I'm just back from the national driver-licensing agency. They are tendering driving simulators for test centres and training trailers, and need the unit that turns the steering wheel: an AC servo motor in a tilting bracket. Expect 4,000 a year.

The motor is rated 1 kW: 10 N m continuous at 1,000 rpm, 20 N m peak. Their standard drive supplies three-phase 220 V, 4.5 A continuous and 9 A peak. It reads a 5 V incremental signal of 2,500 lines with commutation tracks. The existing cables need YD28 sockets, four-pin for power and fifteen-pin for signals.

The learner must feel no free play and no steps at the rim, and the examiner must be able to talk over it. The wheel weighs up to 2.5 kg and takes six M5 screws on a 70 mm circle. People lean on it: allow 500 N downwards at the hub.

The tender wants spares from any supplier, so the motor keeps the standard 130 mm flange: pilot 110 h7, 5 mm high; four 9 mm holes on a 145 mm circle; a 22 h6 shaft with a 6 mm key, ending 57 mm from the face.

The unit hangs on M8 bolts from a steel console plate that rises towards the driver at 18 degrees. There is 260 mm between the console's sides, and 240 mm behind the motor's mounting face. The wheel's axis must adjust from level to at least 15 degrees upwards, with one spanner, from outside. One fitter lifts it: 15 kg at most, without the wheel.

Trailers get hosed out, so IP65. All metal that people can touch must be earthed.

Our maker builds servo motors and assembles by hand. It will pay for dedicated tools for the motor, but not for the bracket, which changes with each console.

# The design

**What the wheel asks of the motor**

Two loads matter. One is torque: 10 N m all day and 20 N m in bursts, reversing constantly. The other is a person leaning on the wheel, 500 N plus 25 N for the wheel itself, 57 mm in front of the mounting face.

A small motor with a 5:1 gearbox would need only 2 N m. But 10 arc minutes of gear lash is 0.5 mm at a 175 mm rim radius, and a learner feels that at every reversal. I drive the wheel directly.

The standard flange fixes the cross-section, so torque has to come from length. With a 76 mm stator bore and an 80 mm stack, 10 N m needs a shear of 10 / (2π × 0.038² × 0.08) = 13.8 kPa in the gap, within the 7 to 20 kPa usual for enclosed motors with rare-earth magnets. At half that shear the stack would be 160 mm and the motor about 293 mm long, past the 240 mm limit.

I wind one coil on each of twelve teeth, against eight poles. The coil ends then stand only 10 mm beyond the stack. A distributed winding would need perhaps 25 mm at each end, which takes the motor to about 243 mm.

Each coil is 56 turns of 0.85 mm wire, with a 3 mm lane left in the slot for the winding needle. A coil weighs 61 g, which is 12 m of wire; four in series come to 1.46 ohm a phase. At 4.5 A the copper loses 3 × 4.5² × 1.46 = 89 W cold. For 10 N m at 4.5 A the back EMF must reach 1,047 W / (3 × 4.5 A) = 78 V a phase, or 134 V between lines. I expect about 140 V, so 220 V leaves room.

**Steps at the rim**

Twelve slots and eight poles give 24 magnetic steps a turn, 15 degrees apart. I split each pole into two magnet tiles end to end, offset by 7.5 degrees, so that the main ripple of one row opposes the other's. The tiles also thin from 4 mm to 3 mm at their edges. Ribs on the rotor laminations place them. The ribs stand 3.75 degrees off symmetry about the tongue that enters the shaft's keyway, and turning over the rear half of the stack gives the full offset from one die. A 0.3 mm glass-fibre band holds the tiles and leaves 0.7 mm of running clearance.

**Getting the heat and the torque out**

The housing is extruded 6063-T6. A casting 136 mm long with 1 degree of draft would taper 2.4 mm a side, and deep grooves would be awkward. The section is a cross, because the M8 flange bolts must reach the back of the flange through the corner notches. Their 13 mm heads clear the notch flats by about 1.6 mm.

The stator is shrunk in with 0.2 mm of grip. At 100 °C aluminium outgrows steel by 11e-6 × 80 × 120 = 0.106 mm; the least grip within tolerance is 0.135 mm, and the 0.029 mm left holds about 300 N m.

At 4,000 a year both shields, the encoder cap and the power socket's block are A380 die castings, machined where they fit. The laminations are stamped from 0.5 mm M400-50A, and the end insulators moulded in PA6-GF30.

**Shaft and bearings**

A 6205 in front locates the shaft and a 6204 behind floats, 132.5 mm apart. The wheel load acts 72.5 mm ahead of the front bearing, which carries 525 × 205 / 132.5 = 812 N; the rear carries 287 N. Both are small beside the bearings' static ratings of 7.8 and 6.55 kN. The C45 shaft's nominal bending stress is highest at the inner end of its keyway: 525 N × 48 mm over 882 mm³ is 29 MPa. Even tripled by the notch, that is far below C45's bending fatigue limit of about 250 MPa. A wave washer gives 100 N/mm × 1.3 mm = 130 N of preload, so the balls don't rattle on reversal.

**The wheel on the shaft**

A plain keyed hub fails the free-play demand: 0.03 mm of keyway clearance at 11 mm radius is 0.5 mm at a 175 mm rim. I use a slit taper bush inside a closed ring. Four M5 screws at 4 N m pull about 16 kN and draw the ring up a 1:4 cone. The grip is about 80 N m, four times the peak torque; the key only backs it up. The ring is C45 and must be hardened to 30 HRC, because soft steel would yield beside the screw holes; the model names only the steel so far. A 5 mm stainless plate carries the wheel's six M5 threads.

**Hanging it and tilting it**

The bracket stays laser-cut and folded 4 mm S235, since it gets no tools of its own. A face plate with two wings holds the flange, and two cheeks reach up to the console. Each side has a pivot bolt and a lock bolt 88 mm away in a 20 degree slot. The bolts' knurled necks are pressed into the wings, so one spanner on the outer nuts sets the angle.

With the axis level, the wheel load turns the motor about the pivot with 525 N × 105 mm = 55 N m, or 313 N at each lock bolt. An M8 at 15 N m clamps with about 9.4 kN, which gives 1.4 kN of friction at 0.15.

The feet work harder. About the rear foot bolts, the wheel load has a lever of 231 mm and the motor's weight about 90 mm. That makes 131 N m over a 71 mm bolt spacing: 1.84 kN, or 0.92 kN at each front foot. Bending a 44 × 4 mm toe over 25 mm gives 196 MPa against a 235 MPa yield. With the console bolts in mid-slot it holds by a factor of 1.2; at the slots' near ends it yields, at 275 MPa. Peak torque at the same moment puts about 50 N more on one foot, or 10 MPa. That is too thin above a learner's knees: the cheeks must be 6 mm thick, which gives 196 × (4/6)² = 87 MPa but needs 20 mm bracket bolts, each with a washer so that it can't bottom in its dome nut. The model that follows has neither this nor the changes listed below yet; the cheeks, the taper ring's hardening, the earth bonds, the coils and the endwise preload hold up its release.

**Position, cables and water**

The bought encoder sits on a 1:10 taper at the shaft's tail, and a thin spring mount stops its body turning. Both sockets face down. Three phase leads pass through a grommet into the socket block, with enough curl to draw the socket out for soldering. An earth lead joins pin 1 to a lug under its own screw. The encoder's screened lead makes one loose turn under the cap and plugs in.

A lip seal, two O-rings, gaskets and tethered dust caps keep water out. The cap and the block each seat on a metal land, which sets the gasket squeeze from 1 to 0.8 mm.

**Assembly and service**

The wound stator is shrunk into the heated housing. The balanced rotor goes into the front shield's bearing, then into the stator on a fixture, since the magnets pull hard. The rear shield, socket block, encoder and cap follow, then bracket and hub. The encoder is phased with direct current holding the rotor on a pole. It can be changed by removing the cap, but must then be phased again. A burnt stator is replaced together with its housing.

**Check against the brief**

- 10 N m continuous at 4.5 A: narrowly missed when hot. I estimate 10.4 N m cold and 9.7 hot. The coils need 60 turns of 0.8 mm wire, for 9.7 × 60/56 = 10.4 N m hot; copper loss rises to 107 W cold, which also warms the magnets, so hot torque and winding temperature are to be tested.
- 20 N m peak at 9 A: likely missed by at least the same 3% when hot; rewound, 20.8 N m before saturation, to be tested.
- 1,000 rpm on 220 V: met, on an estimated back EMF of 140 V, or 150 V rewound. The hot winding's resistance adds about 19 V; inductance would have to reach 40 mH a phase to use up the rest, and I estimate nearer 10 mH.
- Drive signals and YD28 sockets: met, 2,500 lines with UVW tracks at 5 V, on four and fifteen pins.
- Free play in turning: met once the taper ring is hardened, by direct drive and a clamped cone that grips with 80 N m against 20 N m. Endwise, a push above the 130 N preload, or 75 N at the loosest tolerances, can take up the front bearing's slight clearance. Nested wave washers in a deeper seat must hold a learner's push, still to be measured. Steps and noise: to be tested; there is no fan.
- 500 N and a 2.5 kg wheel: met with the console bolts in the middle of their slots, but thinly: the front feet are the weakest place, at 196 MPa, or about 206 MPa with peak torque, against 235 MPa. With the bolts at the slots' near ends: missed, as 124 N m over 48 mm gives 275 MPa; the thicker cheeks bring it to 122 MPa.
- Standard flange and shaft, and the wheel's screw circle: met, with pilot 110 h7 x 5 mm, four 9 mm holes on 145 mm, shaft 22 h6 x 57 mm with a 6 mm key, and six M5 on 70 mm.
- Width: met, 228 mm of 260 mm over the feet. Length behind the face: met, 213 mm when level, and about 235 mm of 240 mm behind the same line at full tilt.
- Tilt: met, level to 20 degrees where 15 are asked, one spanner on the outer nuts. Console: met, the feet lie at its 18 degrees, with 9 mm slots for M8.
- Mass: met, 12.9 kg of 15 kg, of which the bracket and hub are estimates; about 13.5 kg with the thicker cheeks.
- IP65: to be tested, with sockets mated or capped.
- Earthing: housing, block and power socket are bonded through bare metal and serrated washers. The shields, the cap, the encoder socket and the painted bracket have no earth bond of their own, and the hub has only the bearings, so this is missed. Their joints must be kept free of paint, and the bracket zinc-plated, as bare steel would rust under the hose. The encoder socket needs serrated washers and the shaft a sliding contact; continuity is then to be tested.
- 4,000 a year: met by the tooling chosen. The bracket needs no tools of its own: each laser-cut bolt seat guides a standard reamer. If folding leaves the two pivots 0.5 mm out of line, 20 degrees of tilt shifts them by 2 × 0.5 × sin 10° = 0.17 mm, and each bolt has 0.2 mm to spare all round in its 8.4 mm cheek hole.

The motor has no temperature sensor, brake or end stops. Overload and steering limits depend on the drive.

design.py (build123d, millimetres) builds the pieces and their assembly, and ends with product, the parts list, where each made piece names the folder of its shop programs. Its other words: bodies: what moves as one, the first standing still; joins: how the copies of a body hold; joints: a tree, each at 0 in the pose drawn; holds_by: the pair that keeps a setting, or hand, or load; stops: copies that meet at the end of a range; cables: drawn only; order: each copy with the way it comes from, and how far; show: about six seconds of the product at work; stands: false if it is held, hung or bolted down; mounted: what a wall, door or bench holds; in_place: wound, tied or threaded where it sits; yearly: how many are made in a year; spec: the ratings, loads, sizes and flows of such a product; drives: what moves each axis; tools: tool points with their payload; tolerances: datums, sizes and fits that matter, by piece. Part 1 of 2:

FILE: design.py
"""Pieces are built about the motor's axis: z runs from the mounting face to the encoder cap, and the sockets point to -y."""

from functools import cache
from math import acos, atan2, cos, degrees, hypot, radians, sin, sqrt, tan

from build123d import *


# ---------------------------------------------------------------- frame
FRAME, LENGTH = 130, 213
HALF = FRAME / 2
ARM, NOTCH = 42, 49  # the cross: half the width of an arm, and where the flat between two arms begins
FLANGE, HOUSING_LENGTH, REAR_RIM = 14, 136, 13
REAR_JOINT = FLANGE + HOUSING_LENGTH
REAR_FACE = REAR_JOINT + REAR_RIM
TIE = (35.2, 58.4)  # shield screws, one beside each notch
TIE_SCREW = 16
TIE_BORE, TIE_SINK = 11, 6.3
STOCK, DRAFT, CORE_DRAFT = 0.4, 1, 3  # die castings: stock on cut faces, draft on tall walls and on short cores
LEAD_IN, ROOT_RADIUS = 0.5, 0.6
PITCH = {3: 0.5, 4: 0.7, 5: 0.8, 6: 1, 8: 1.25}
CLEAR = {3: 3.4, 4: 4.5, 5: 5.5, 6: 6.6, 8: 9}
DRILL_POINT = 140
GASKET, GASKET_SEATED = 1, 0.8

# ---------------------------------------------------------------- housing
GROOVE_PITCH, GROOVE, GROOVE_COUNT = 5.5, 2.5, 15
GROOVE_ROOT, GROOVE_SHALLOW, GROOVE_DEEPEST = 63, 1.2, 7
PAD = 20  # half the plain band under the rating label and the socket block
FLUTES, FLUTE, FLUTE_DEPTH = (53, 57, 61), 1.8, 1  # in the walls of each notch
EXTRUDED_BORE, FRONT_BORE, STATOR_BORE = 117, 118, 120
TIE_THREAD, TIE_DRILL = 11, 14
SPIGOT, SPIGOT_PLAY, SPIGOT_WALL = 5, 0.06, 3.5
CORD, GLAND_WIDTH, GLAND_DEPTH, GLAND_AT = 1.5, 2.1, 1.15, 1.3  # O-ring groove, from the joint face
LEAD_HOLE, LEAD_HOLE_AT, EARTH_AT = 12, (0, 6), (-4, -9)  # across and along, from the socket's middle
BLOCK_SCREWS = [(-11, 0), (11, 0)]  # tapped right through, inside the block's gasket

# ---------------------------------------------------------------- shields
PILOT, PILOT_HEIGHT, PILOT_PLAY = 110, 5, 0.02  # 130 mm servo flange: pilot 110 h7, four holes of 9 on a 145 circle
MOUNT_CIRCLE, FLANGE_CORNERS = 145, 165
WEB, RIB = 4, 3.5
SKIN, CORED_FROM, POCKET_GAP, MOUNT_BOSS, TIE_BOSS = 2.5, (57.5, 61.5), 14, 14, 14.5  # pockets that keep the rims thin, front and rear
CORE_PIN, CORE_PIN_AT = 4, (37.5, 50.5)
POCKET_RIM, POCKET_RING, POCKET_FLOOR = 49.5, (28, 31), 3
RING_TOP, RIB_TOP, SEAL_BOSS = -4.5, -2.5, 23.6
SEAL = (24, 40, 7)  # radial lip seal
SEAL_AT, SEAL_STOP = -3, 37
FRONT_BEARING, FRONT_BEARING_AT = (25, 52, 15), 8  # 6205, locates the shaft
REAR_BEARING, REAR_BEARING_AT = (20, 47, 14), 141  # 6204, floats
SEAT_PLAY, JOURNAL_GRIP = 0.015, 0.012  # H7 seats, k6 journals
HUB_WALL, BOSS = 4, 8.1
RETAINER, RETAINER_CIRCLE, RETAINER_NIP = (44, 73, 2), 63, 0.12
RETAINER_THREAD, RETAINER_DRILL = 9.5, 11.5
# 100 N/mm: 130 N of preload, and 75 to 155 N between the limits of the room, cold or hot
WAVE, WAVES, WAVE_ROOM, WAVE_FREE, WAVE_STRIP, WAVE_PRESS = (39, 46.6), 3, 2.5, 3.8, 0.65, 0.35
TAIL_HOLE = 14
CAP_THREAD, CAP_DRILL, MOUNT_THREAD, MOUNT_DRILL = 9.5, 11.5, 7, 8.5
CAP_SPIGOT, CAP_SPIGOT_HEIGHT, CAP_SPIGOT_WALL, CAP_PLAY = 74, 3.5, 2.2, 0.1
CAP_LAND = 77  # the cap seats on this step, which sets its gasket's squeeze

# ---------------------------------------------------------------- stator: 12 slots, one coil on each tooth
SHEET, SHEETS, STACK_AT = 0.5, 160, 36
STACK = SHEET * SHEETS
STACK_END = STACK_AT + STACK
# The housing is shrunk on at 180 C. It outgrows the stack by 0.10 at 100 C, where the least grip of 0.135 still holds 300 N m and 5 kN
SLOTS, AIR_BORE, SHRINK_GRIP = 12, 76, 0.2
TOOTH, TOOTH_ROOT, TOOTH_TIP, SLOT_MOUTH, SLOT_CORNER = 10, 53, 40, 3, 0.8
STACK_NOTCH = (2, 4)  # depth and width, for the bars that line up the stack
LINER, LINER_LIP, LINER_OVER = 0.5, 1.7, 2  # its lips turn in under the tooth tips, to this far from the slot's middle
WEDGE, WEDGE_WIDTH, WEDGE_REACH = 1, 9.6, 54  # a T: the bar laps both lips by 3, and the stem parts the two phases in the slot
INSULATOR, FENCE_HEIGHT, INNER_FENCE, OUTER_FENCE, INSULATOR_RIM = 2.2, 11, (38.4, 39.9), (55.6, 57.2), 58
COIL_FROM, COIL_TO, NEEDLE_LANE, COIL_END = 41.6, 52.3, 3, 7.5
COIL_OVER = INSULATOR + 0.3 + COIL_END
COIL_TOP = STACK_END + COIL_OVER

# ---------------------------------------------------------------- rotor: 8 poles, each of two offset tiles
POLES, POLE_OFFSET = 8, 7.5
CORE, CORE_SEAT, CORE_GRIP = 66, 32, 0.05
CORE_KEY, CORE_KEY_DEPTH, CORE_HOLE, CORE_HOLE_CIRCLE = 6, 2.8, 5, 50
MAGNET, MAGNET_EDGE, MAGNET_WIDTH, GLUE = 4, 3, 23.5, 0.05
CORE_RIB, CORE_RIB_HEIGHT, CORE_RIB_RADIUS = 1.7, 0.9, 0.25  # ribs that place the tiles within 0.1
ROTOR = CORE + 2 * MAGNET
BAND, RING, RING_GRIP = 0.3, 5, 0.07
RING_BORE = CORE_SEAT + CORE_GRIP - RING_GRIP
SHAFT, SHAFT_END, SHAFT_PLAY = 22, -57, 0.01  # 22 h6 with a DIN 6885 key and an M6 end thread
KEY, KEY_LENGTH, KEY_FROM, KEY_PROUD, KEY_GRIP = 6, 40, 8, 2.5, 0.03
JOURNAL_FROM, CLIP_GROOVE, CLIP = 4.5, 23.9, 1.2  # DIN 471 groove for 25
FRONT_SHOULDER, COLLAR, COLLAR_LENGTH, REAR_SHOULDER = 31, 38, 5, 26
NECK, NECK_END = 12, 166
TAPER, TAPER_AT, TAPER_LENGTH, TAPER_RATE = 9, 170, 16, 0.1  # the encoder's hub is drawn onto this 1:10 cone by its screw
TAIL_END = TAPER_AT + TAPER_LENGTH
END_THREAD, END_DRILL, END_CENTRE = 14, 18, 8
TAIL_THREAD, TAIL_DRILL, TAIL_CENTRE = 9, 11.5, 4.8

# ---------------------------------------------------------------- encoder and cap
ENCODER, ENCODER_HEIGHT, ENCODER_HUB, ENCODER_SCREWS, ENCODER_PAD = 48, 25, 16, 40, 1.5  # the mount flexes 1.5 each way, the cone strays 0.6 at most
MOUNT, MOUNT_RING, MOUNT_RISE, MOUNT_BEND = 0.3, (33, 47), 5.5, 1.2
MOUNT_LEG, MOUNT_FOOT, MOUNT_WIDTH, MOUNT_SCREWS = 25, 34, 10, 61
MOUNT_HEEL, MOUNT_FOOT_WIDTH, MOUNT_TRIM = 27, 18, 10  # arc slots let the encoder turn 10 degrees each way, 40 electrical
ENCODER_AT = REAR_FACE + MOUNT_RISE + MOUNT
ENCODER_FLOOR = TAIL_END + 5
HEADER, HEADER_AT = (12, 10, 14), (0, 27, 16)  # the encoder's keyed header
PLUG, PLUG_DEPTH, PLUG_KEY = (10, 5, 11), 6, (0.8, 3)
CAP_AT = REAR_FACE + GASKET_SEATED
CAP_HEIGHT = LENGTH - CAP_AT
CAP, CAP_DRAFT, CAP_RIM, CAP_DISH, CAP_ROOF = 79.5, 0.7, 35, 1, 3
CAP_MOUTH = CAP_SPIGOT_HEIGHT
FOOT, FOOT_REACH, FOOT_ARM, FOOT_NOTCH = 3, 42.7, 28.5, 32
CAP_SCREW = (23, 37.5)  # the heads stand 0.7 clear of the cup and of the boss
FINS, FIN, FIN_TIP, FIN_TOP, FIN_PAD = (14.2, 20.4, 26.6), 1.4, 41.5, 38.5, 17
BOSS_THREAD, BOSS_DRILL, BOSS_PASSAGE = 7, 8.5, (17, 12, 13.8, 1.8)
CAP_BOSS, CAP_BOSS_FACE, CAP_BOSS_TOP, CAP_SOCKET, SCREW_RELIEF = 42, 56, 41.5, 21, 8.4
CAP_BLEND, BOSS_EDGE, FIN_EDGE = 0.5, 0.9, 0.5

# ---------------------------------------------------------------- sockets: YD28, four holes on a 30 mm square
SOCKET, SOCKET_FLANGE, SOCKET_SCREWS, SOCKET_CORNER = 40, 3.5, 30, 3
BARREL, BARREL_BORE, BARREL_NECK, BARREL_HEIGHT, BARREL_PITCH = 32, 27.5, 27, 23, 1.5
SOCKET_BACK, SOCKET_BACK_DEPTH, CUP_DEPTH = 26, 4, 8
SOCKET_KEY = (2, 1)
POWER_AT, POWER_PIN_CIRCLE, BLOCK_HEIGHT = 129, 13, 25
BLOCK_AT = HALF + GASKET_SEATED
BLOCK_FLOOR, BLOCK_LAND, BLOCK_LEAD_HOLE = 3, 31, 16  # the land seats on the housing's bare metal, and sets the gasket's squeeze
DUST_CAP, DUST_LID, DUST_FROM, DUST_TO, DUST_ROOF, DUST_GRIP = 37.5, 40, 12, 28.5, 2.5, 0.4
STRAP, STRAP_REACH, STRAP_WIDTH, TAB_REACH = 1.8, 27.5, 7, 25.5
LUG, LUG_BARREL, LUG_TURN = 0.8, 11.5, -90
WASHER_M3 = (3.2, 7, 0.5)  # plain, and as a spring washer pressed flat; that keeps each socket screw tight as its gasket sets
EARTH_WASHER, SHELL_WASHER = (4.3, 8, 0.5), (3.2, 6, 0.4)  # their teeth bite through the paint of the block and of the power socket
GROMMET, GROMMET_BORE, GROMMET_GROOVE, GROMMET_LIP = 15, 8.5, 6.3, 1.2
LABEL = 0.2
WARNING_TOP, WARNING_WIDTH, WARNING_EYE, WARNING_DROP = 6, 35, 9.5, 10.5
RATING, RATING_AT = (32, 42), 67  # rating label

# ---------------------------------------------------------------- bracket and wheel hub
PLATE, PLATE_BEND, PLATE_HALF, PLATE_INSIDE = 4, 4, 68, 71
WING_LONG, WING_SHORT, WING_CORNER = 97, 65, 10
NECK_HOLE, NECK_GRIP, NECK_DEPTH = 8.5, 0.08, 3.5  # knurled necks, pressed into the wings, so that one spanner outside sets the tilt
PILOT_HOLE, MOUNT_SLOT = 110.4, (132, 146)  # the bolt slots span these circles
BOLT_WASHER = (8.4, 13, 0.8)  # ribbed conical spring washers, pressed flat under the heads of the flange bolts
PIVOT, LOCK_ARM, TILT, TILT_RANGE, BOLT_HOLE = (48, -54), 88, 18, 20, 8.4  # pivot: behind the face, and off the axis
CHEEK_NOSE, CHEEK_BACK, CHEEK_KNEE, CHEEK_HEIGHT = 19, 96, 91, 180
CHEEK_HOLE, CHEEK_HOLE_AT = 10, (75, 118)
WINDOW = [(14, 18), (52, 68), (14, 68)]
TOE, TOE_WIDTH, ARCH, TOE_SLOT, TOE_SLOT_AT = 39, 44, 16, (32, 9), 27
# The hub is a slit taper bush and a closed ring. Four screws at 4 N m draw the ring up the 1:4 cone, across a gap that never shuts;
# the bush then grips the shaft with 80 N m and 7 kN, and the key only backs it up
SLEEVE, SLEEVE_LENGTH, SLEEVE_FLANGE, SLEEVE_FLANGE_LENGTH, SLEEVE_SLIT = 32, 42, 48, 8, 2
TAPER_RING, DRAW_GAP = 10, 2
CONE, CONE_RATE, CONE_TIP, CONE_SLOT = 27, 0.25, 1, 8  # its diameter at the hub plate, and how far its tip stands back from there
SLEEVE_PLAY = 0.02  # before it is drawn tight
HUB_SCREWS, HUB_SCREW, HUB_PLATE, HUB_BORE = 38, 25, 5, 25
HUB_AT = SHAFT_END + HUB_PLATE
KEYWAY_TOP, KEYWAY_PLAY, SLEEVE_LEAD = 13.8, 0.03, 0.3  # DIN 6885 keyway for the 22 shaft
WHEEL_CIRCLE, LOBES = 70, 6
LOBE, VALLEY = (40.5, 6.3, 3.5), (22.5, 13)  # a lobe's corner with its radius; where two flanks meet, and the radius there

UP = (Align.CENTER, Align.CENTER, Align.MIN)
DOWN = (Align.CENTER, Align.CENTER, Align.MAX)


# ================================================================ sketches and patterns
def turned(point, angle):
    c, s = cos(radians(angle)), sin(radians(angle))
    return (point[0] * c - point[1] * s, point[0] * s + point[1] * c, *point[2:])


def polar(radius, angle):
    return turned((radius, 0), angle)


def pinwheel(point):
    return [turned(point, 90 * k) for k in range(4)]


def lean(depth, angle=CORE_DRAFT):
    return depth * tan(radians(angle))


def outline(corners, plane=Plane.XY):
    """A face through corners (x, y) or (x, y, radius)."""
    points = [Vector(*c[:2]) for c in corners]
    rounds = []
    for before, corner, after, c in zip(points[-1:] + points, points, points[1:] + points, corners):
        u, v = (before - corner).normalized(), (after - corner).normalized()
        half, radius = acos(max(u.dot(v), -1)) / 2, c[2] if len(c) > 2 else 0
        rounds.append((corner + u * radius / tan(half), corner + (u + v).normalized() * radius * (1 / sin(half) - 1), corner + v * radius / tan(half)) if radius else (corner, None, corner))
    edges = []
    for (start, middle, end), (onward, _, _) in zip(rounds, rounds[1:] + rounds):
        edges += [Edge.make_three_point_arc(start, middle, end)] if middle is not None else []
        edges += [Edge.make_line(end, onward)] if (onward - end).length > 1e-6 else []
    with BuildSketch(plane) as face:
        add(Face(Wire(edges)))
    return face.sketch


def half_section(corners):
    """Corners (radius, z) of a turned shape."""
    return outline(corners, Plane.XZ)


def cross(reach, arm, notch, radius):
    quarter = [(reach, arm, radius), (notch, arm, 1), (arm, notch, 1), (arm, reach, radius)]
    return [turned(p, 90 * k) for k in range(4) for p in quarter]


@cache
def blind_thread(size, thread, drill):
    """What a tapped blind hole takes away, from z = 0 down."""
    core = (size - PITCH[size]) / 2
    with BuildPart() as hole:
        revolve(half_section([(0, 0), (size / 2, 0), (size / 2, -thread), (core, -thread), (core, -drill), (0, -drill - core / tan(radians(DRILL_POINT / 2)))]), Axis.Z)
    return hole.part


def inside_corners(part):
    """The edges where two faces of a casting meet in a sharp hollow."""
    sides = {}
    for face in part.faces():
        for edge in face.edges():
            sides.setdefault(edge, []).append(face.normal_at(edge @ 0.5))
    return ShapeList(edge for edge, normals in sides.items() if normals[0].cross(normals[-1]).dot(edge % 0.5) < -0.3)


def facing_down(points, z):
    return [Location((x, y, z), (180, 0, 0)) for x, y in points]


def facing_up(points, z):
    return [Location((x, y, z)) for x, y in points]


TIES = pinwheel(TIE)
CAP_SCREWS = pinwheel(CAP_SCREW)
MOUNT_HOLES = pinwheel(polar(MOUNT_CIRCLE / 2, 45))
RETAINER_HOLES = pinwheel((RETAINER_CIRCLE / 2, 0))
SOCKET_HOLES = pinwheel((SOCKET_SCREWS / 2, SOCKET_SCREWS / 2))
HUB_HOLES = pinwheel(polar(HUB_SCREWS / 2, 30))
WHEEL_HOLES = [polar(WHEEL_CIRCLE / 2, 360 / LOBES * k) for k in range(LOBES)]
MOUNT_FEET = [(MOUNT_SCREWS / 2, 0), (-MOUNT_SCREWS / 2, 0)]
ENCODER_HOLES = [(0, ENCODER_SCREWS / 2), (0, -ENCODER_SCREWS / 2)]


def socket_side(distance, along):
    """A plane that faces the way the sockets point; its y runs along the motor's axis."""
    return Plane(origin=(0, -distance, along), x_dir=(1, 0, 0), z_dir=(0, -1, 0))


# ================================================================ housing
def housing_outline():
    """The extruded section: cooling grooves on every side, shallow over the screws, with a land in the middle that is a wide band on the socket side."""
    corners = []
    for side in range(4):
        edge = [(ARM, NOTCH, 1)]
        for at in FLUTES:
            edge += [(ARM, at - FLUTE / 2, 0.4), (ARM - FLUTE_DEPTH, at - FLUTE / 2, 0.4), (ARM - FLUTE_DEPTH, at + FLUTE / 2, 0.4), (ARM, at + FLUTE / 2, 0.4)]
        edge.append((ARM, HALF, 1))
        top = []
        for k in range(GROOVE_COUNT):
            x = ((GROOVE_COUNT - 1) / 2 - k) * GROOVE_PITCH
            if abs(x) < (PAD if side == 2 else GROOVE):
                continue
            shallow = abs(x - TIE[0]) < GROOVE_PITCH or k == GROOVE_COUNT - 1
            floor = HALF - GROOVE_SHALLOW if shallow else max(round(sqrt(GROOVE_ROOT**2 - max(abs(x) - GROOVE / 2, 0) ** 2), 1), HALF - GROOVE_DEEPEST)
            root = 0.6 if shallow else 1
            top += [(x + GROOVE / 2, HALF, 0.5), (x + GROOVE / 2, floor, root), (x - GROOVE / 2, floor, root), (x - GROOVE / 2, HALF, 0.5)]
        corners += [turned(p, 90 * side) for p in edge + top + [(-x, y, r) for x, y, r in reversed(edge)]]
    return corners


HOUSING_BORE = [(STATOR_BORE / 2 + LEAD_IN, HOUSING_LENGTH), (STATOR_BORE / 2, HOUSING_LENGTH - 2 * LEAD_IN), (STATOR_BORE / 2, STACK_AT - FLANGE),
                (FRONT_BORE / 2, STACK_AT - FLANGE), (FRONT_BORE / 2, 2 * LEAD_IN), (FRONT_BORE / 2 + LEAD_IN, 0)]


def make_housing():
    with BuildPart() as housing:
        extrude(outline(housing_outline()), HOUSING_LENGTH)
        revolve(half_section([(0, HOUSING_LENGTH), *HOUSING_BORE, (0, 0)]), Axis.Z, mode=Mode.SUBTRACT)
        with Locations(*facing_up(TIES, HOUSING_LENGTH), *facing_down(TIES, 0)):
            add(blind_thread(6, TIE_THREAD, TIE_DRILL), mode=Mode.SUBTRACT)
        with BuildSketch(socket_side(HALF, POWER_AT - FLANGE)):
            with Locations(LEAD_HOLE_AT):
                Circle(LEAD_HOLE / 2)
            with Locations(EARTH_AT, *BLOCK_SCREWS):
                Circle(4 / 2)
        extrude(amount=-12, mode=Mode.SUBTRACT)
    return housing.part


# ================================================================ shields
def spigot(bore, face, way):
    """The turned outside of a spigot with its O-ring groove, from its tip to the joint face."""
    r = (bore - SPIGOT_PLAY) / 2
    steps = [(r - LEAD_IN, SPIGOT), (r, SPIGOT - LEAD_IN), (r, GLAND_AT + GLAND_WIDTH), (bore / 2 - GLAND_DEPTH, GLAND_AT + GLAND_WIDTH),
             (bore / 2 - GLAND_DEPTH, GLAND_AT), (r, GLAND_AT), (r, 0)]
    return [(radius, face + way * height) for radius, height in steps]


def cored_counterbore(thickness, second_pin=1):
    """A shield screw's hole as cast, from z = 0 down. With second_pin -1 the narrow part is cored from the far side."""
    wide, narrow, floor, slope = TIE_BORE / 2 - STOCK, CLEAR[6] / 2 - STOCK, STOCK - TIE_SINK, lean(thickness - TIE_SINK, 4)
    upper, lower = (narrow, narrow - slope)[::second_pin]
    with BuildPart() as hole:
        revolve(half_section([(0, STOCK), (wide, STOCK), (wide - lean(TIE_SINK, 4), floor, 0.5), (upper, floor), (lower, -thickness - STOCK), (0, -thickness - STOCK)]), Axis.Z)
    return hole.part


def cored(face, depth):
    """What a core with draft leaves free above face."""
    with BuildPart() as core:
        extrude(face, depth)
        draft(core.faces().filter_by(Axis.Z, reverse=True), Plane(face), CORE_DRAFT)
    return core.part


def flange_pockets():
    """In the mounting face, between the pilot, the rim and the bosses of the screws."""
    with BuildSketch(Plane.XY.offset(-STOCK)) as pockets:
        Rectangle(FRAME - 2 * SKIN - 1, FRAME - 2 * SKIN - 1)
        Circle(MOUNT_CIRCLE / 2 + 4, mode=Mode.INTERSECT)
        Circle(CORED_FROM[0], mode=Mode.SUBTRACT)
        with Locations(*MOUNT_HOLES):
            Circle(MOUNT_BOSS / 2, mode=Mode.SUBTRACT)
        with PolarLocations(hypot(*TIE), 4, degrees(atan2(TIE[1], TIE[0]))):
            Circle(TIE_BOSS / 2, mode=Mode.SUBTRACT)
            Rectangle(TIE_BOSS, TIE_BOSS / 2, align=(Align.MAX, Align.CENTER), mode=Mode.SUBTRACT)
        fillet(pockets.vertices(), 1.3)
    return pockets.sketch


def rim_pockets():
    """In the rear shield's joint face, one in each corner of an arm, and a pin beside each screw."""
    edge, side, ring = HALF - SKIN, ARM - SKIN, CORED_FROM[1]
    with BuildSketch(Plane.XY.offset(-STOCK)) as pockets:
        with PolarLocations(0, 4):
            Polygon((-side, NOTCH - SKIN), (TIE[0] - TIE_BOSS / 2 + 1, NOTCH - SKIN), (TIE[0] - TIE_BOSS / 2 + 1, edge), (-side, edge), align=None)
            Rectangle(2 * POCKET_GAP, 2 * HALF, mode=Mode.SUBTRACT)
        Circle(ring, mode=Mode.SUBTRACT)
        fillet(pockets.vertices(), 0.9)
        with Locations(*pinwheel(CORE_PIN_AT)):
            Circle(CORE_PIN / 2)
    return pockets.sketch


FRONT_SEAT = (FRONT_BEARING[1] + SEAT_PLAY) / 2
FRONT_HUB_TOP = FRONT_BEARING_AT + FRONT_BEARING[2] - RETAINER_NIP
SEAL_FLOOR = SEAL_AT + SEAL[2]
FRONT_SEAT_CUT = [(FRONT_SEAT + LEAD_IN, FRONT_HUB_TOP), (FRONT_SEAT, FRONT_HUB_TOP - LEAD_IN), (FRONT_SEAT, FRONT_BEARING_AT), (SEAL_STOP / 2, FRONT_BEARING_AT), (SEAL_STOP / 2, SEAL_FLOOR)]
SEAL_CUT = [(SEAL[1] / 2 + LEAD_IN, SEAL_AT), (SEAL[1] / 2, SEAL_AT + 2 * LEAD_IN), (SEAL[1] / 2, SEAL_FLOOR), (SEAL_STOP / 2, SEAL_FLOOR)]
PILOT_CUT = [((PILOT - PILOT_PLAY) / 2 - 2 * LEAD_IN, -PILOT_HEIGHT), ((PILOT - PILOT_PLAY) / 2, 2 * LEAD_IN - PILOT_HEIGHT), ((PILOT - PILOT_PLAY) / 2, 0)]


@cache
def front_shield_casting():
    web, top, tip = POCKET_FLOOR + WEB, FRONT_HUB_TOP + STOCK, FLANGE + SPIGOT + STOCK
    inner, outer = POCKET_RING
    seal, stop, seat = SEAL[1] / 2 - STOCK, SEAL_STOP / 2 - STOCK, FRONT_SEAT - STOCK
    hub, wall, pilot, rim = FRONT_SEAT + HUB_WALL, FRONT_BORE / 2 - SPIGOT_WALL, PILOT / 2 + STOCK, FRONT_BORE / 2 + STOCK
    with BuildPart() as shield:
        with BuildSketch(Plane.XY.offset(FLANGE + STOCK)):
            Rectangle(FRAME, FRAME)
            Circle(FLANGE_CORNERS / 2, mode=Mode.INTERSECT)
        extrude(amount=-FLANGE - 2 * STOCK, taper=1.5)
        Cylinder(pilot, 3 * FLANGE, mode=Mode.SUBTRACT)
        revolve(half_section([
            (stop - lean(4), FRONT_BEARING_AT + STOCK), (stop, SEAL_FLOOR - STOCK), (seal - lean(7), SEAL_FLOOR - STOCK, 0.5), (seal, SEAL_AT),
            (SEAL_BOSS, SEAL_AT, 0.5), (SEAL_BOSS + lean(6, 4), POCKET_FLOOR, 1), (inner - lean(7.5, 4), POCKET_FLOOR, 1), (inner, RING_TOP, 0.8),
            (outer, RING_TOP, 0.8), (outer + lean(8, 4), POCKET_FLOOR, 1.5), (POCKET_RIM - lean(8, 4), POCKET_FLOOR, 1.5), (POCKET_RIM, -PILOT_HEIGHT, 0.5),
            (pilot, -PILOT_HEIGHT), (pilot + lean(5), 0), (rim + lean(5), FLANGE), (rim, tip),
            (wall, tip), (wall - lean(12), web, 1.5), (hub + lean(16), web, 1.5), (hub, top),
            (seat, top), (seat - lean(15, 2.5), FRONT_BEARING_AT + STOCK, 0.6)]), Axis.Z)
        for angle in range(45, 360, 90):
            with BuildSketch(Plane.XY.offset(POCKET_FLOOR + 1).rotated((0, 0, angle))):
                with Locations(((outer + POCKET_RIM) / 2, 0)):
                    Rectangle(POCKET_RIM - outer + 2, RIB + 1)
            extrude(amount=RIB_TOP - POCKET_FLOOR - 1, taper=4)
            with BuildSketch(Plane.XY.offset(web - 1).rotated((0, 0, angle - 45))):
                with Locations(((hub + wall) / 2 + 1, 0)):
                    Rectangle(wall - hub, RIB + 0.5)
            extrude(amount=FLANGE - web, taper=CORE_DRAFT)
        with Locations(*facing_up(RETAINER_HOLES, web - 1)):
            Cone(BOSS / 2 + lean(17, 1.5), BOSS / 2, top - web + 1, align=UP)
        with Locations(*facing_down(TIES, 0)):
            add(cored_counterbore(FLANGE), mode=Mode.SUBTRACT)
        with Locations(*facing_up(MOUNT_HOLES, -STOCK)):
            Cone(CLEAR[8] / 2 - STOCK, CLEAR[8] / 2 - STOCK - lean(FLANGE, 2.5), FLANGE + 2 * STOCK, align=UP, mode=Mode.SUBTRACT)
        fillet(inside_corners(shield.part), ROOT_RADIUS)
        add([cored(face, FLANGE - WEB) for face in flange_pockets().faces()], mode=Mode.SUBTRACT)
    return shield.part


def make_front_shield():
    with BuildPart() as shield:
        add(front_shield_casting())
        revolve(half_section([(0, SEAL_AT), *SEAL_CUT[:-1], *reversed(FRONT_SEAT_CUT), (40, FRONT_HUB_TOP), (40, 30), (0, 30)]), Axis.Z, mode=Mode.SUBTRACT)
        revolve(half_section([(50, FLANGE + SPIGOT), *spigot(FRONT_BORE, FLANGE, 1), (FRAME, FLANGE), (FRAME, 30), (50, 30)]), Axis.Z, mode=Mode.SUBTRACT)
        revolve(half_section([*PILOT_CUT, (FRAME, 0), (FRAME, -PILOT_HEIGHT)]), Axis.Z, mode=Mode.SUBTRACT)
        with Locations(*facing_down(TIES, 0)):
            CounterBoreHole(CLEAR[6] / 2, TIE_BORE / 2, TIE_SINK, FLANGE)
        with Locations(*facing_down(MOUNT_HOLES, 0)):
            Hole(CLEAR[8] / 2, FLANGE)
        with Locations(*facing_up(RETAINER_HOLES, FRONT_HUB_TOP)):
            add(blind_thread(4, RETAINER_THREAD, RETAINER_DRILL), mode=Mode.SUBTRACT)
    return shield.part


REAR_SEAT = (REAR_BEARING[1] + SEAT_PLAY) / 2
REAR_HUB_TIP = REAR_BEARING_AT - REAR_JOINT
REAR_FLOOR = REAR_HUB_TIP + REAR_BEARING[2] + WAVE_ROOM
REAR_SEAT_CUT = [(REAR_SEAT + LEAD_IN, REAR_HUB_TIP), (REAR_SEAT, REAR_HUB_TIP + LEAD_IN), (REAR_SEAT, REAR_FLOOR), (TAIL_HOLE / 2, REAR_FLOOR), (TAIL_HOLE / 2, REAR_RIM)]
CAP_SPIGOT_CUT = [((CAP_SPIGOT - CAP_PLAY) / 2 - LEAD_IN, REAR_RIM + CAP_SPIGOT_HEIGHT), ((CAP_SPIGOT - CAP_PLAY) / 2, REAR_RIM + CAP_SPIGOT_HEIGHT - LEAD_IN),
                  ((CAP_SPIGOT - CAP_PLAY) / 2, REAR_RIM + GASKET_SEATED), (CAP_LAND / 2, REAR_RIM + GASKET_SEATED), (CAP_LAND / 2, REAR_RIM)]


@cache
def rear_shield_casting():
    web, tip, nose = REAR_RIM - WEB, -SPIGOT - STOCK, REAR_HUB_TIP - STOCK
    seat, hole, ring = REAR_SEAT - STOCK, TAIL_HOLE / 2 - STOCK, CAP_SPIGOT / 2
    land, step = CAP_LAND / 2 + STOCK, REAR_RIM + GASKET_SEATED + STOCK
    hub, wall, rim = REAR_SEAT + HUB_WALL, STATOR_BORE / 2 - SPIGOT_WALL, STATOR_BORE / 2 + STOCK
    with BuildPart() as shield:
        extrude(outline(cross(HALF, ARM, NOTCH, 1.5), Plane.XY.offset(REAR_RIM)), -REAR_RIM - STOCK, taper=1.5)
        with Locations((0, 0, web + 1)):
            Cylinder(wall + 1, FLANGE, align=DOWN, mode=Mode.SUBTRACT)
        revolve(half_section([
            (0, REAR_FLOOR - STOCK), (seat - lean(16, 2.5), REAR_FLOOR - STOCK, 0.6), (seat, nose), (hub, nose), (hub + lean(18), web, 1.5), (wall - lean(14), web, 1.5),
            (wall, tip), (rim, tip), (rim + lean(5), 0), (rim, web + 2), (0, web + 2)]), Axis.Z)
        revolve(half_section([(ring - CAP_SPIGOT_WALL - lean(3, 6), REAR_RIM), (land + lean(1, 6), REAR_RIM), (land, step), (ring + STOCK + lean(3), step), (ring + STOCK, REAR_RIM + CAP_SPIGOT_HEIGHT),
                              (ring - CAP_SPIGOT_WALL, REAR_RIM + CAP_SPIGOT_HEIGHT)]), Axis.Z)
        with Locations((0, 0, REAR_RIM)):
            Cone(hole - lean(7, 4), hole, 7, align=DOWN, mode=Mode.SUBTRACT)
        for x, y in CAP_SCREWS:
            with BuildSketch(Plane.XY.offset(web + 1).rotated((0, 0, degrees(atan2(y, x))))):
                with Locations(((hub + wall) / 2, 0)):
                    Rectangle(wall - hub + 3, RIB + 0.5)
            extrude(amount=-web, taper=CORE_DRAFT)
        with Locations(*facing_down(CAP_SCREWS, web + 1)):
            Cone(BOSS / 2 + lean(12), BOSS / 2, CAP_DRILL + 0.5, align=UP)
        with Locations(*facing_down(MOUNT_FEET, web + 1)):
            Cone(BOSS / 2 - 0.5, BOSS / 2 - 0.5 - lean(9), MOUNT_DRILL + 0.5, align=UP)
        with Locations(*facing_up(TIES, REAR_RIM)):
            add(cored_counterbore(REAR_RIM, -1), mode=Mode.SUBTRACT)
        fillet(inside_corners(shield.part).filter_by_position(Axis.Z, 0, web + 1), ROOT_RADIUS)
        add([cored(face, REAR_RIM - WEB) for face in rim_pockets().faces()], mode=Mode.SUBTRACT)
    return shield.part


def make_rear_shield():
    with BuildPart() as shield:
        add(rear_shield_casting())
        revolve(half_section([(0, -15), (35, -15), (35, REAR_HUB_TIP), *REAR_SEAT_CUT, (0, REAR_RIM)]), Axis.Z, mode=Mode.SUBTRACT)
        revolve(half_section([(50, -SPIGOT), *spigot(STATOR_BORE, 0, -1), (FRAME, 0), (FRAME, -15), (50, -15)]), Axis.Z, mode=Mode.SUBTRACT)
        revolve(half_section([*CAP_SPIGOT_CUT, (40, REAR_RIM), (40, REAR_RIM + CAP_SPIGOT_HEIGHT)]), Axis.Z, mode=Mode.SUBTRACT)
        with Locations(*facing_up(TIES, REAR_RIM)):
            CounterBoreHole(CLEAR[6] / 2, TIE_BORE / 2, TIE_SINK, REAR_RIM)
        with Locations(*facing_up(CAP_SCREWS, REAR_RIM)):
            add(blind_thread(4, CAP_THREAD, CAP_DRILL), mode=Mode.SUBTRACT)
        with Locations(*facing_up(MOUNT_FEET, REAR_RIM)):
            add(blind_thread(3, MOUNT_THREAD, MOUNT_DRILL), mode=Mode.SUBTRACT)
    return shield.part


def make_bearing_retainer():
    with BuildPart() as retainer:
        with BuildSketch():
            Circle(RETAINER[1] / 2)
            Circle(RETAINER[0] / 2, mode=Mode.SUBTRACT)
            with Locations(*RETAINER_HOLES):
                Circle(CLEAR[4] / 2, mode=Mode.SUBTRACT)
        extrude(amount=RETAINER[2])
    return retainer.part


# ================================================================ stator
HALF_SLOT = 180 / SLOTS


def in_slot(along, across):
    """A point given along and across a tooth, in the frame of the slot beside it."""
    return turned((along, -across), HALF_SLOT)


def slot_side(inset, radius):
    """Half of a slot, or of its liner's inner face: from the middle of the yoke to the corner under the tooth's tip."""
    across, root, tip = TOOTH / 2 + inset, TOOTH_ROOT - inset, TOOTH_TIP + inset
    flank = (tip * sin(radians(HALF_SLOT)) - across) / cos(radians(HALF_SLOT))
    return [(root / cos(radians(HALF_SLOT)), 0, radius), (*in_slot(root, across), radius), (tip, flank, radius)]


def both_sides(half):
    """Corners that start on the x axis, with their mirror image before them."""
    return [(p[0], -p[1], *p[2:]) for p in reversed(half[1:])] + half


def slot_outline():
    return both_sides([*slot_side(0, SLOT_CORNER), (TOOTH_TIP, SLOT_MOUTH / 2, 0.4), (AIR_BORE / 2 - 2, SLOT_MOUTH / 2)])


SLOT_ANGLES = [2 * HALF_SLOT * k + HALF_SLOT for k in range(SLOTS)]
TOOTH_ANGLES = [2 * HALF_SLOT * k for k in range(SLOTS)]


def notch_outline():
    floor, side = STATOR_BORE / 2 - STACK_NOTCH[0], STACK_NOTCH[1] / 2
    return [(floor, side, 0.4), (floor, -side, 0.4), (STATOR_BORE / 2 + 1, -side, 0.4), (STATOR_BORE / 2 + 1, side, 0.4)]


def make_stator_lamination():
    slot, notch = outline(slot_outline()), outline(notch_outline())
    with BuildPart() as lamination:
        with BuildSketch():
            Circle((STATOR_BORE + SHRINK_GRIP) / 2)
            Circle(AIR_BORE / 2, mode=Mode.SUBTRACT)
            with PolarLocations(0, SLOTS, HALF_SLOT):
                add(slot, mode=Mode.SUBTRACT)
            with PolarLocations(0, 4):
                add(notch, mode=Mode.SUBTRACT)
        extrude(amount=SHEET)
    return lamination.part


def make_end_insulator():
    """Covers the end of the stack, and fences the coil ends off from the rotor and the housing."""
    slot = outline(slot_outline())
    slope = lean(FENCE_HEIGHT, DRAFT)
    mouth = outline([(SLOT_MOUTH / 2, INSULATOR), (SLOT_MOUTH / 2 + slope, FENCE_HEIGHT), (-SLOT_MOUTH / 2 - slope, FENCE_HEIGHT), (-SLOT_MOUTH / 2, INSULATOR)], Plane.YZ.offset(AIR_BORE / 2 - 2))
    with BuildPart() as gap:
        extrude(mouth, 5)
        extrude(slot, INSULATOR)
    with BuildPart() as insulator:
        revolve(half_section([
            (INNER_FENCE[0], 0), (INSULATOR_RIM, 0), (INSULATOR_RIM, INSULATOR), (OUTER_FENCE[1], INSULATOR, 0.5), (OUTER_FENCE[1] - slope, FENCE_HEIGHT, 0.4),
            (OUTER_FENCE[0] + slope, FENCE_HEIGHT, 0.4), (OUTER_FENCE[0], INSULATOR, 0.5), (INNER_FENCE[1], INSULATOR),
            (INNER_FENCE[1] - slope, FENCE_HEIGHT), (INNER_FENCE[0] + slope, FENCE_HEIGHT)]), Axis.Z)
        with PolarLocations(0, SLOTS, HALF_SLOT):
            add(gap.part, mode=Mode.SUBTRACT)
    return insulator.part


def liner_line(inset, radius):
    """One face of the slot liner, from one lip to the other."""
    return both_sides([*slot_side(inset, radius), (TOOTH_TIP + inset, LINER_LIP)])


def make_slot_liner():
    with BuildPart() as liner:
        extrude(outline(liner_line(0, SLOT_CORNER) + liner_line(LINER, SLOT_CORNER - LINER)[::-1]), STACK + 2 * LINER_OVER)
    return liner.part


def make_slot_wedge():
    """Shuts the slot's mouth, and stands between the two coils out to their ends."""
    seat, back = TOOTH_TIP + LINER, TOOTH_TIP + LINER + WEDGE
    half = [(seat, WEDGE_WIDTH / 2), (back, WEDGE_WIDTH / 2), (back, WEDGE / 2), (WEDGE_REACH, WEDGE / 2)]
    with BuildPart() as wedge:
        extrude(outline([(x, -y) for x, y in half] + half[::-1]), STACK + 2 * COIL_OVER)
    return wedge.part


def make_coil():
    """The turns round one tooth; the layers build up toward the yoke, and leave the needle its lane in the middle of each slot."""
    window, lane = STACK + 2 * (COIL_OVER - COIL_END), NEEDLE_LANE / 2 / cos(radians(HALF_SLOT))
    with BuildPart() as coil:
        for along in (COIL_FROM, COIL_TO):
            with BuildSketch(Plane.YZ.offset(along)):
                RectangleRounded(2 * (lean(along, HALF_SLOT) - lane), window + 2 * COIL_END, COIL_END)
        loft()
        with BuildSketch(Plane.YZ):
            RectangleRounded(TOOTH + 2 * LINER, window, LINER)
        extrude(amount=TOOTH_ROOT, mode=Mode.SUBTRACT)
    return coil.part


# ================================================================ rotor
COLLAR_END = STACK_AT - RING
SEAT_END = STACK_END + RING + 2
KEY_AT = SHAFT_END + KEY_FROM + KEY_LENGTH / 2
KEY_FLOOR = SHAFT / 2 + KEY_PROUD - KEY
CORE_SLOT_FROM = STACK_AT - 1
MAGNET_ANGLES = [360 / POLES * k + offset for offset in (-POLE_OFFSET / 2, POLE_OFFSET / 2) for k in range(POLES)]
CORE_HOLES = pinwheel(polar(CORE_HOLE_CIRCLE / 2, 45))


def shaft_front(stock=0.0):
    """The shaft's outside from its output end to the collar; stock is what the ground faces carry until then."""
    end, seal, journal = (SHAFT - SHAFT_PLAY) / 2 + stock, SEAL[0] / 2 + stock, (FRONT_BEARING[0] + JOURNAL_GRIP) / 2 + stock
    shoulder = FRONT_BEARING_AT + FRONT_BEARING[2]
    return [(end - 1 - stock, SHAFT_END), (end, SHAFT_END + 1 + stock), (end, -PILOT_HEIGHT), (seal - 0.4 - stock, -PILOT_HEIGHT), (seal, 1 + 2.5 * stock - PILOT_HEIGHT),
            (seal, JOURNAL_FROM), (journal, JOURNAL_FROM + 0.8), (journal, shoulder), (FRONT_SHOULDER / 2, shoulder), (FRONT_SHOULDER / 2, COLLAR_END - COLLAR_LENGTH),
            (COLLAR / 2 - LEAD_IN, COLLAR_END - COLLAR_LENGTH), (COLLAR / 2, COLLAR_END - COLLAR_LENGTH + LEAD_IN)]


def shaft_rear(stock=0.0):
    """From the encoder tail to the collar."""
    cone, journal, seat = TAPER / 2 + stock, (REAR_BEARING[0] + JOURNAL_GRIP) / 2 + stock, (CORE_SEAT + CORE_GRIP) / 2 + stock
    journal_end = REAR_BEARING_AT + REAR_BEARING[2] + 1
    return [(cone - TAPER_RATE * TAPER_LENGTH / 2, TAIL_END), (cone, TAPER_AT), (cone, NECK_END), (NECK / 2, NECK_END - 1), (NECK / 2, journal_end),
            (journal - LEAD_IN - stock, journal_end), (journal, journal_end - 1 - 2 * stock), (journal, REAR_BEARING_AT), (REAR_SHOULDER / 2, REAR_BEARING_AT), (REAR_SHOULDER / 2, SEAT_END),
            (seat - LEAD_IN - stock, SEAT_END), (seat, SEAT_END - 1.5 - 3 * stock), (seat, COLLAR_END), (COLLAR / 2, COLLAR_END)]


def make_shaft():
    with BuildPart() as shaft:
        revolve(half_section([(0, SHAFT_END), *shaft_front(), *reversed(shaft_rear()), (0, TAIL_END)]), Axis.Z)
        with BuildSketch(Plane.XZ):
            with Locations((CLIP_GROOVE / 2, FRONT_BEARING_AT)):
                Rectangle(2, CLIP + 0.1, align=(Align.MIN, Align.MAX))
        revolve(axis=Axis.Z, mode=Mode.SUBTRACT)
        with BuildSketch(Plane.YZ.offset(KEY_FLOOR)):
            with Locations((0, KEY_AT)):
                SlotOverall(KEY_LENGTH, KEY - KEY_GRIP, rotation=90)
        extrude(amount=KEY, mode=Mode.SUBTRACT)
        with BuildSketch(Plane.YZ.offset(CORE_SEAT / 2 - CORE_KEY_DEPTH)):
            with Locations((0, (CORE_SLOT_FROM + SEAT_END) / 2)):
                SlotCenterToCenter(SEAT_END - CORE_SLOT_FROM, CORE_KEY, rotation=90)
        extrude(amount=CORE_KEY, mode=Mode.SUBTRACT)
        with Locations(*facing_down([(0, 0)], SHAFT_END)):
            add(blind_thread(6, END_THREAD, END_DRILL), mode=Mode.SUBTRACT)
        with Locations((0, 0, TAIL_END)):
            add(blind_thread(4, TAIL_THREAD, TAIL_DRILL), mode=Mode.SUBTRACT)
        revolve(half_section([(0, SHAFT_END), (END_CENTRE / 2, SHAFT_END), (0, SHAFT_END + END_CENTRE / 2 / tan(radians(30)))]), Axis.Z, mode=Mode.SUBTRACT)
        revolve(half_section([(0, TAIL_END), (TAIL_CENTRE / 2, TAIL_END), (0, TAIL_END - TAIL_CENTRE / 2 / tan(radians(30)))]), Axis.Z, mode=Mode.SUBTRACT)
    return shaft.part


def make_rotor_lamination():
    """The ribs stand half the poles' offset from the tongue; the rear half of the stack is turned over, which gives the whole offset."""
    with BuildPart() as lamination:
        with BuildSketch() as plan:
            Circle(CORE / 2)
            with PolarLocations(CORE / 2, POLES, MAGNET_ANGLES[0] + 180 / POLES):
                Rectangle(2 * CORE_RIB_HEIGHT, CORE_RIB)
            fillet(plan.edges().filter_by(GeomType.LINE).vertices(), CORE_RIB_RADIUS)
            Circle(CORE_SEAT / 2, mode=Mode.SUBTRACT)
            with Locations((CORE_SEAT / 2 - CORE_KEY_DEPTH + 0.3, 0)):
                RectangleRounded(2 * CORE_KEY_DEPTH, CORE_KEY - 0.1, 0.5, align=(Align.MIN, Align.CENTER))
            with Locations(*CORE_HOLES):
                Circle(CORE_HOLE / 2, mode=Mode.SUBTRACT)
        extrude(amount=SHEET)
    return lamination.part


BALANCE_RING = [(RING_BORE / 2 + LEAD_IN, 0), (ROTOR / 2 - LEAD_IN, 0), (ROTOR / 2, LEAD_IN), (ROTOR / 2, RING - LEAD_IN), (ROTOR / 2 - LEAD_IN, RING),
                (RING_BORE / 2 + LEAD_IN, RING), (RING_BORE / 2, RING - LEAD_IN), (RING_BORE / 2, LEAD_IN)]


def make_balance_ring():
    with BuildPart() as ring:
        revolve(half_section(BALANCE_RING), Axis.Z)
    return ring.part


def make_magnet():
    """A tile that thins toward its edges, against cogging."""
    seat, side = CORE / 2 + GLUE, MAGNET_WIDTH / 2
    edge = sqrt(seat**2 - side**2)
    with BuildPart() as magnet:
        with BuildSketch():
            with BuildLine():
                ThreePointArc((edge, -side), (seat, 0), (edge, side))
                Line((edge, side), (edge + MAGNET_EDGE, side))
                ThreePointArc((edge + MAGNET_EDGE, side), (ROTOR / 2, 0), (edge + MAGNET_EDGE, -side))
                Line((edge + MAGNET_EDGE, -side), (edge, -side))
            make_face()
        extrude(amount=STACK / 2 - 2 * GLUE)
    return magnet.part


def make_magnet_band():
    with BuildPart() as band:
        Cylinder(ROTOR / 2 + BAND, STACK + RING, align=UP)
        Hole(ROTOR / 2)
    return band.part


def make_key():
    with BuildPart() as key:
        with BuildSketch(Plane.YZ):
            SlotOverall(KEY_LENGTH, KEY, rotation=90)
        extrude(amount=KEY)
    return key.part


# ================================================================ bearings and seals
def make_inner_ring(bore, outside, width):
    r, top = bore / 2, bore / 2 + 4.3
    with BuildPart() as ring:
        revolve(half_section([(r, 0, 1), (top, 0), (top, width), (r, width, 1)]), Axis.Z)
    return ring.part


def make_outer_ring(bore, outside, width):
    """With the balls and both seals, which lie below its faces."""
    r, lip, land = outside / 2, bore / 2 + 4.35, outside / 2 - 4
    with BuildPart() as ring:
        revolve(half_section([(lip, 0.6), (land, 0.6), (land, 0), (r, 0, 1), (r, width, 1), (land, width), (land, width - 0.6), (lip, width - 0.6)]), Axis.Z)
    return ring.part


def make_wave_washer():
    """The waves as fitted; their crests press into the bearing and the floor of its seat."""
    def wave(radius):
        return [(*polar(radius, angle), (WAVE_ROOM + 2 * WAVE_PRESS - WAVE_STRIP) / 2 * (1 - cos(radians(WAVES * angle)))) for angle in range(0, 360, 15)]

    face = Face.make_surface_from_curves(*(Edge.make_spline([Vector(p) for p in wave(d / 2)], periodic=True) for d in WAVE))
    with BuildPart() as washer:
        add(Solid.extrude(face, (0, 0, WAVE_STRIP)))
    return washer.part


def make_circlip():
    with BuildPart() as clip:
        with BuildSketch():
            with Locations((0.5, 0)):
                Circle(CLIP_GROOVE / 2 + 2.5)
            with Locations((-CLIP_GROOVE / 2 - 2.2, 3), (-CLIP_GROOVE / 2 - 2.2, -3)):
                Circle(2.2)
                Circle(1, mode=Mode.SUBTRACT)
            Circle(CLIP_GROOVE / 2, mode=Mode.SUBTRACT)
            Rectangle(CLIP_GROOVE, 2, align=(Align.MAX, Align.CENTER), mode=Mode.SUBTRACT)
        extrude(amount=CLIP)
    return clip.part


def make_lip_seal():
    shaft, bore, width = SEAL[0] / 2, SEAL[1] / 2, SEAL[2]
    with BuildPart() as seal:
        revolve(half_section([(shaft, 0.4), (shaft + 1.5, 0), (bore - 0.4, 0), (bore + 0.1, 0.5), (bore + 0.1, width - 1), (bore - 0.5, width), (bore - 1.8, width), (bore - 1.8, 1.8),
                              (shaft + 2.6, 1.8), (shaft + 2.6, width - 1), (shaft + 0.8, width - 1), (shaft - 0.25, width - 2.2), (shaft + 0.9, 2), (shaft, 1)]), Axis.Z)
    return seal.part


def make_o_ring(bore):
    with BuildPart() as ring:
        Torus((bore + CORD) / 2, CORD / 2)
    return ring.part


# ================================================================ encoder
PLUG_AT = (HEADER_AT[0] - HEADER[0] / 2 + PLUG_DEPTH, HEADER_AT[1] + 0.5, HEADER_AT[2])


def make_encoder_plug():
    """Its nose is at x = 0; the rib on one side lets it in one way only."""
    with BuildPart() as plug:
        Box(*PLUG, align=(Align.MAX, Align.CENTER, Align.CENTER))
        with Locations((0, PLUG[1] / 2, 0)):
            Box(PLUG[0], *PLUG_KEY, align=(Align.MAX, Align.MIN, Align.CENTER))
        chamfer(plug.faces().sort_by(Axis.X)[-1].edges(), 0.3)
    return plug.part


def make_encoder_body():
    with BuildPart() as body:
        revolve(half_section([(ENCODER_HUB / 2 + 0.05, ENCODER_PAD), (ENCODER / 2, ENCODER_PAD), (ENCODER / 2, ENCODER_HEIGHT, 1.5), (ENCODER_HUB / 2 + 0.05, ENCODER_HEIGHT)]), Axis.Z)
        with Locations(*ENCODER_HOLES):
            Cylinder(3.5, ENCODER_PAD, align=UP)
            Hole(3 / 2, 6)
        with Locations(HEADER_AT):
            Box(*HEADER)
        with Locations(PLUG_AT):
            add(make_encoder_plug(), mode=Mode.SUBTRACT)
    return body.part


def make_encoder_hub():
    cone, floor = TAPER_AT - ENCODER_AT, ENCODER_FLOOR - ENCODER_AT
    depth = TAPER_LENGTH + 2
    with BuildPart() as hub:
        revolve(half_section([(TAPER / 2 + LEAD_IN, cone - 2), (ENCODER_HUB / 2, cone - 2), (ENCODER_HUB / 2, ENCODER_HEIGHT), (4.5, ENCODER_HEIGHT), (4.5, floor), (CLEAR[4] / 2, floor),
                              (CLEAR[4] / 2, cone + depth), ((TAPER - TAPER_RATE * depth) / 2, cone + depth), (TAPER / 2, cone)]), Axis.Z)
        with Locations((0, 0, ENCODER_HEIGHT)):
            Box(ENCODER_HUB, 2, 1.5, align=DOWN, mode=Mode.SUBTRACT)  # for the key that holds it while it is phased
    return hub.part


def mount_foot():
    with BuildSketch() as foot:
        Circle(MOUNT_FOOT)
        with Locations((MOUNT_HEEL, 0)):
            Rectangle(MOUNT_FOOT, MOUNT_FOOT_WIDTH, align=(Align.MIN, Align.CENTER), mode=Mode.INTERSECT)
        fillet(foot.vertices().filter_by(lambda corner: abs(corner.Y) > 1), 1)
        with BuildLine(mode=Mode.PRIVATE) as swing:
            CenterArc((0, 0), MOUNT_SCREWS / 2, -MOUNT_TRIM, 2 * MOUNT_TRIM)
        SlotArc(swing.line.edges()[0], CLEAR[3], mode=Mode.SUBTRACT)
    return foot.sketch

def mount_plan(stretch=0.0):
    """The spring mount's ring with its two arms and their slotted feet; in the flat each arm is longer by stretch."""
    foot = mount_foot()
    with BuildSketch() as plan:
        Circle(MOUNT_RING[1] / 2)
        Rectangle(2 * (MOUNT_HEEL + stretch) + 1, MOUNT_WIDTH)
        add([Rot(Z=angle) * Pos(stretch, 0) * foot for angle in (0, 180)])
        Circle(MOUNT_RING[0] / 2, mode=Mode.SUBTRACT)
        with Locations(*ENCODER_HOLES):
            Circle(CLEAR[3] / 2, mode=Mode.SUBTRACT)
    return plan.sketch


def make_spring_mount():
    """Stiff against turning, soft against run-out, the shaft's growth and the cone's place: 9 N and 320 MPa a millimetre."""
    inner, outer, end = MOUNT_BEND, MOUNT_BEND + MOUNT, MOUNT_FOOT + 1
    lower = [(MOUNT_LEG, MOUNT_RISE, inner), (MOUNT_LEG, 0, outer), (end, 0)]
    upper = [(end, MOUNT), (MOUNT_LEG + MOUNT, MOUNT, inner), (MOUNT_LEG + MOUNT, MOUNT_RISE + MOUNT, outer)]
    side = lower + upper
    with BuildPart() as mount:
        extrude(outline(side + [(-p[0], *p[1:]) for p in reversed(side)], Plane.XZ), MOUNT_RING[1], both=True)
        extrude(mount_plan(), MOUNT_RISE + MOUNT, mode=Mode.INTERSECT)
    return mount.part


# ================================================================ encoder cap
def cap_room():
    """The inside of the cup, as cast."""
    mouth, roof = CAP_SPIGOT / 2 - STOCK, CAP_HEIGHT - CAP_DISH - CAP_ROOF
    return [(0, -STOCK), (mouth, -STOCK), (mouth - lean(roof, 1.5), roof, 2), (0, roof)]


def boss_passage():
    """The slide hollows the boss out between its four screws."""
    return outline(cross(*BOSS_PASSAGE), socket_side(CAP_BOSS_FACE + 2, CAP_SOCKET))


def cap_boss():
    """The socket's boss, with a scallop for the screw beside it."""
    root, (x, y), relief = lean(FIN_TOP, CAP_DRAFT), CAP_SCREWS[2], SCREW_RELIEF / 2
    side, face, back = CAP_BOSS / 2 + root / 2, -CAP_BOSS_FACE - STOCK - root, -CAP_BOSS_FACE / 2
    plan = [(side, face, 1.8), (side, back), (x + relief, back), (x + relief, y - relief / 2, relief), (-side, y - 1.2 * relief, 2), (-side, face, 1.8)]
    with BuildPart() as boss:
        extrude(outline(plan, Plane.XY.offset(-STOCK)), CAP_BOSS_TOP + STOCK, taper=CAP_DRAFT)
        fillet(boss.faces().sort_by(Axis.Z)[-1].edges().filter_by(lambda edge: edge.center().Y < back - 1), BOSS_EDGE)
    return boss.part


def cap_fin(at, width):
    root = 2 * lean(FIN_TOP, CAP_DRAFT)
    with BuildPart() as fin:
        with BuildSketch(Plane.XY.offset(FOOT - 1)):
            with Locations((at, FIN_TIP + root / 2)):
                RectangleRounded(width + root, FIN_TIP - sqrt(CAP_RIM**2 + 100 - at**2) + 3, 1.1, align=(Align.CENTER, Align.MAX))
        extrude(amount=FIN_TOP - FOOT + 1, taper=CAP_DRAFT)
        fillet(fin.faces().sort_by(Axis.Z)[-1].edges(), FIN_EDGE)
    return fin.part


@cache
def cap_casting():
    top = CAP / 2 - lean(CAP_HEIGHT - FOOT, CAP_DRAFT)
    fins = [(at, FIN) for at in (*FINS, *(-at for at in FINS)) if at < CAP_SCREW[0] - SCREW_RELIEF / 2 - 1] + [(0, FIN_PAD)]
    with BuildPart() as cap:
        extrude(outline(cross(FOOT_REACH, FOOT_ARM, FOOT_NOTCH, 1.5), Plane.XY.offset(-STOCK)), FOOT + STOCK, taper=2.5)
        revolve(half_section([(0, FOOT), (CAP / 2, FOOT), (top, CAP_HEIGHT, 1.2), (CAP_RIM, CAP_HEIGHT, 0.5), (CAP_RIM - CAP_DISH, CAP_HEIGHT - CAP_DISH, 1), (0, CAP_HEIGHT - CAP_DISH)]), Axis.Z)
        add([Rot(Z=90 * side) * cap_fin(at, width) for side in range(4) for at, width in fins if side != 2 or abs(at) > CAP_BOSS / 2 + 1])
        add(cap_boss())
        fillet(inside_corners(cap.part).filter_by(lambda edge: edge.bounding_box().size.Z > FIN_TOP / 2), ROOT_RADIUS)
        fillet(inside_corners(cap.part).filter_by_position(Axis.Z, FOOT - 0.1, FOOT + 0.1), CAP_BLEND)
        revolve(half_section(cap_room()), Axis.Z, mode=Mode.SUBTRACT)
        extrude(boss_passage(), -CAP_BOSS_FACE / 2 - 2, taper=1.5, mode=Mode.SUBTRACT)
    return cap.part


def make_encoder_cap():
    with BuildPart() as cap:
        add(cap_casting())
        split(bisect_by=Plane.XY, keep=Keep.TOP)
        split(bisect_by=socket_side(CAP_BOSS_FACE, 0), keep=Keep.BOTTOM)
        revolve(half_section([(0, 0), (CAP_SPIGOT / 2 + LEAD_IN, 0), (CAP_SPIGOT / 2, LEAD_IN), (CAP_SPIGOT / 2, CAP_MOUTH), (0, CAP_MOUTH)]), Axis.Z, mode=Mode.SUBTRACT)
        with Locations(*CAP_SCREWS):
            Hole(CLEAR[4] / 2, FOOT)
        with Locations(socket_side(CAP_BOSS_FACE, CAP_SOCKET)), Locations(*SOCKET_HOLES):
            add(blind_thread(3, BOSS_THREAD, BOSS_DRILL), mode=Mode.SUBTRACT)
    return cap.part


def make_cap_gasket():
    foot = outline(cross(FOOT_REACH, FOOT_ARM, FOOT_NOTCH, 1.5))
    with BuildPart() as gasket:
        extrude(foot, GASKET)
        Hole(CAP_LAND / 2 + 0.4)
        with Locations(*CAP_SCREWS):
            Hole(4.2 / 2)
    return gasket.part


# ================================================================ sockets
BLOCK_HOLES = [(LEAD_HOLE_AT, BLOCK_LEAD_HOLE), *[(place, CLEAR[4]) for place in (EARTH_AT, *BLOCK_SCREWS)]]


@cache
def block_casting():
    """A box with a floor; z = 0 is the face for its gasket."""
    under, top = -GASKET_SEATED - STOCK, BLOCK_HEIGHT + STOCK
    with BuildPart() as block:
        with BuildSketch(Plane.XY.offset(-STOCK)):
            RectangleRounded(SOCKET + 2 * lean(BLOCK_HEIGHT, DRAFT), SOCKET + 2 * lean(BLOCK_HEIGHT, DRAFT), SOCKET_CORNER + 0.5)
        extrude(amount=top + STOCK, taper=DRAFT)
        extrude(outline(cross(*BOSS_PASSAGE), Plane.XY.offset(top)), BLOCK_FLOOR - top, taper=1.5, mode=Mode.SUBTRACT)
        fillet(block.edges().filter_by_position(Axis.Z, BLOCK_FLOOR - 0.1, BLOCK_FLOOR + 0.1), ROOT_RADIUS)
        with Locations((0, 0, under)):
            Cone(BLOCK_LAND / 2 + STOCK, BLOCK_LAND / 2 + STOCK + lean(GASKET_SEATED, 6), GASKET_SEATED, align=UP)
        for place, d in BLOCK_HOLES:
            with Locations((*place, under)):
                Cone(d / 2, d / 2 + lean(BLOCK_FLOOR - under, 4), BLOCK_FLOOR - under, align=UP, mode=Mode.SUBTRACT)
    return block.part


def make_socket_block():
    with BuildPart() as block:
        add(block_casting())
        revolve(half_section([(0, -GASKET_SEATED), (BLOCK_LAND / 2, -GASKET_SEATED), (BLOCK_LAND / 2, 0), (SOCKET, 0), (SOCKET, BLOCK_HEIGHT), (0, BLOCK_HEIGHT)]), Axis.Z, mode=Mode.INTERSECT)
        with Locations(*facing_up(SOCKET_HOLES, BLOCK_HEIGHT)):
            add(blind_thread(3, BOSS_THREAD, BOSS_DRILL), mode=Mode.SUBTRACT)
    return block.part
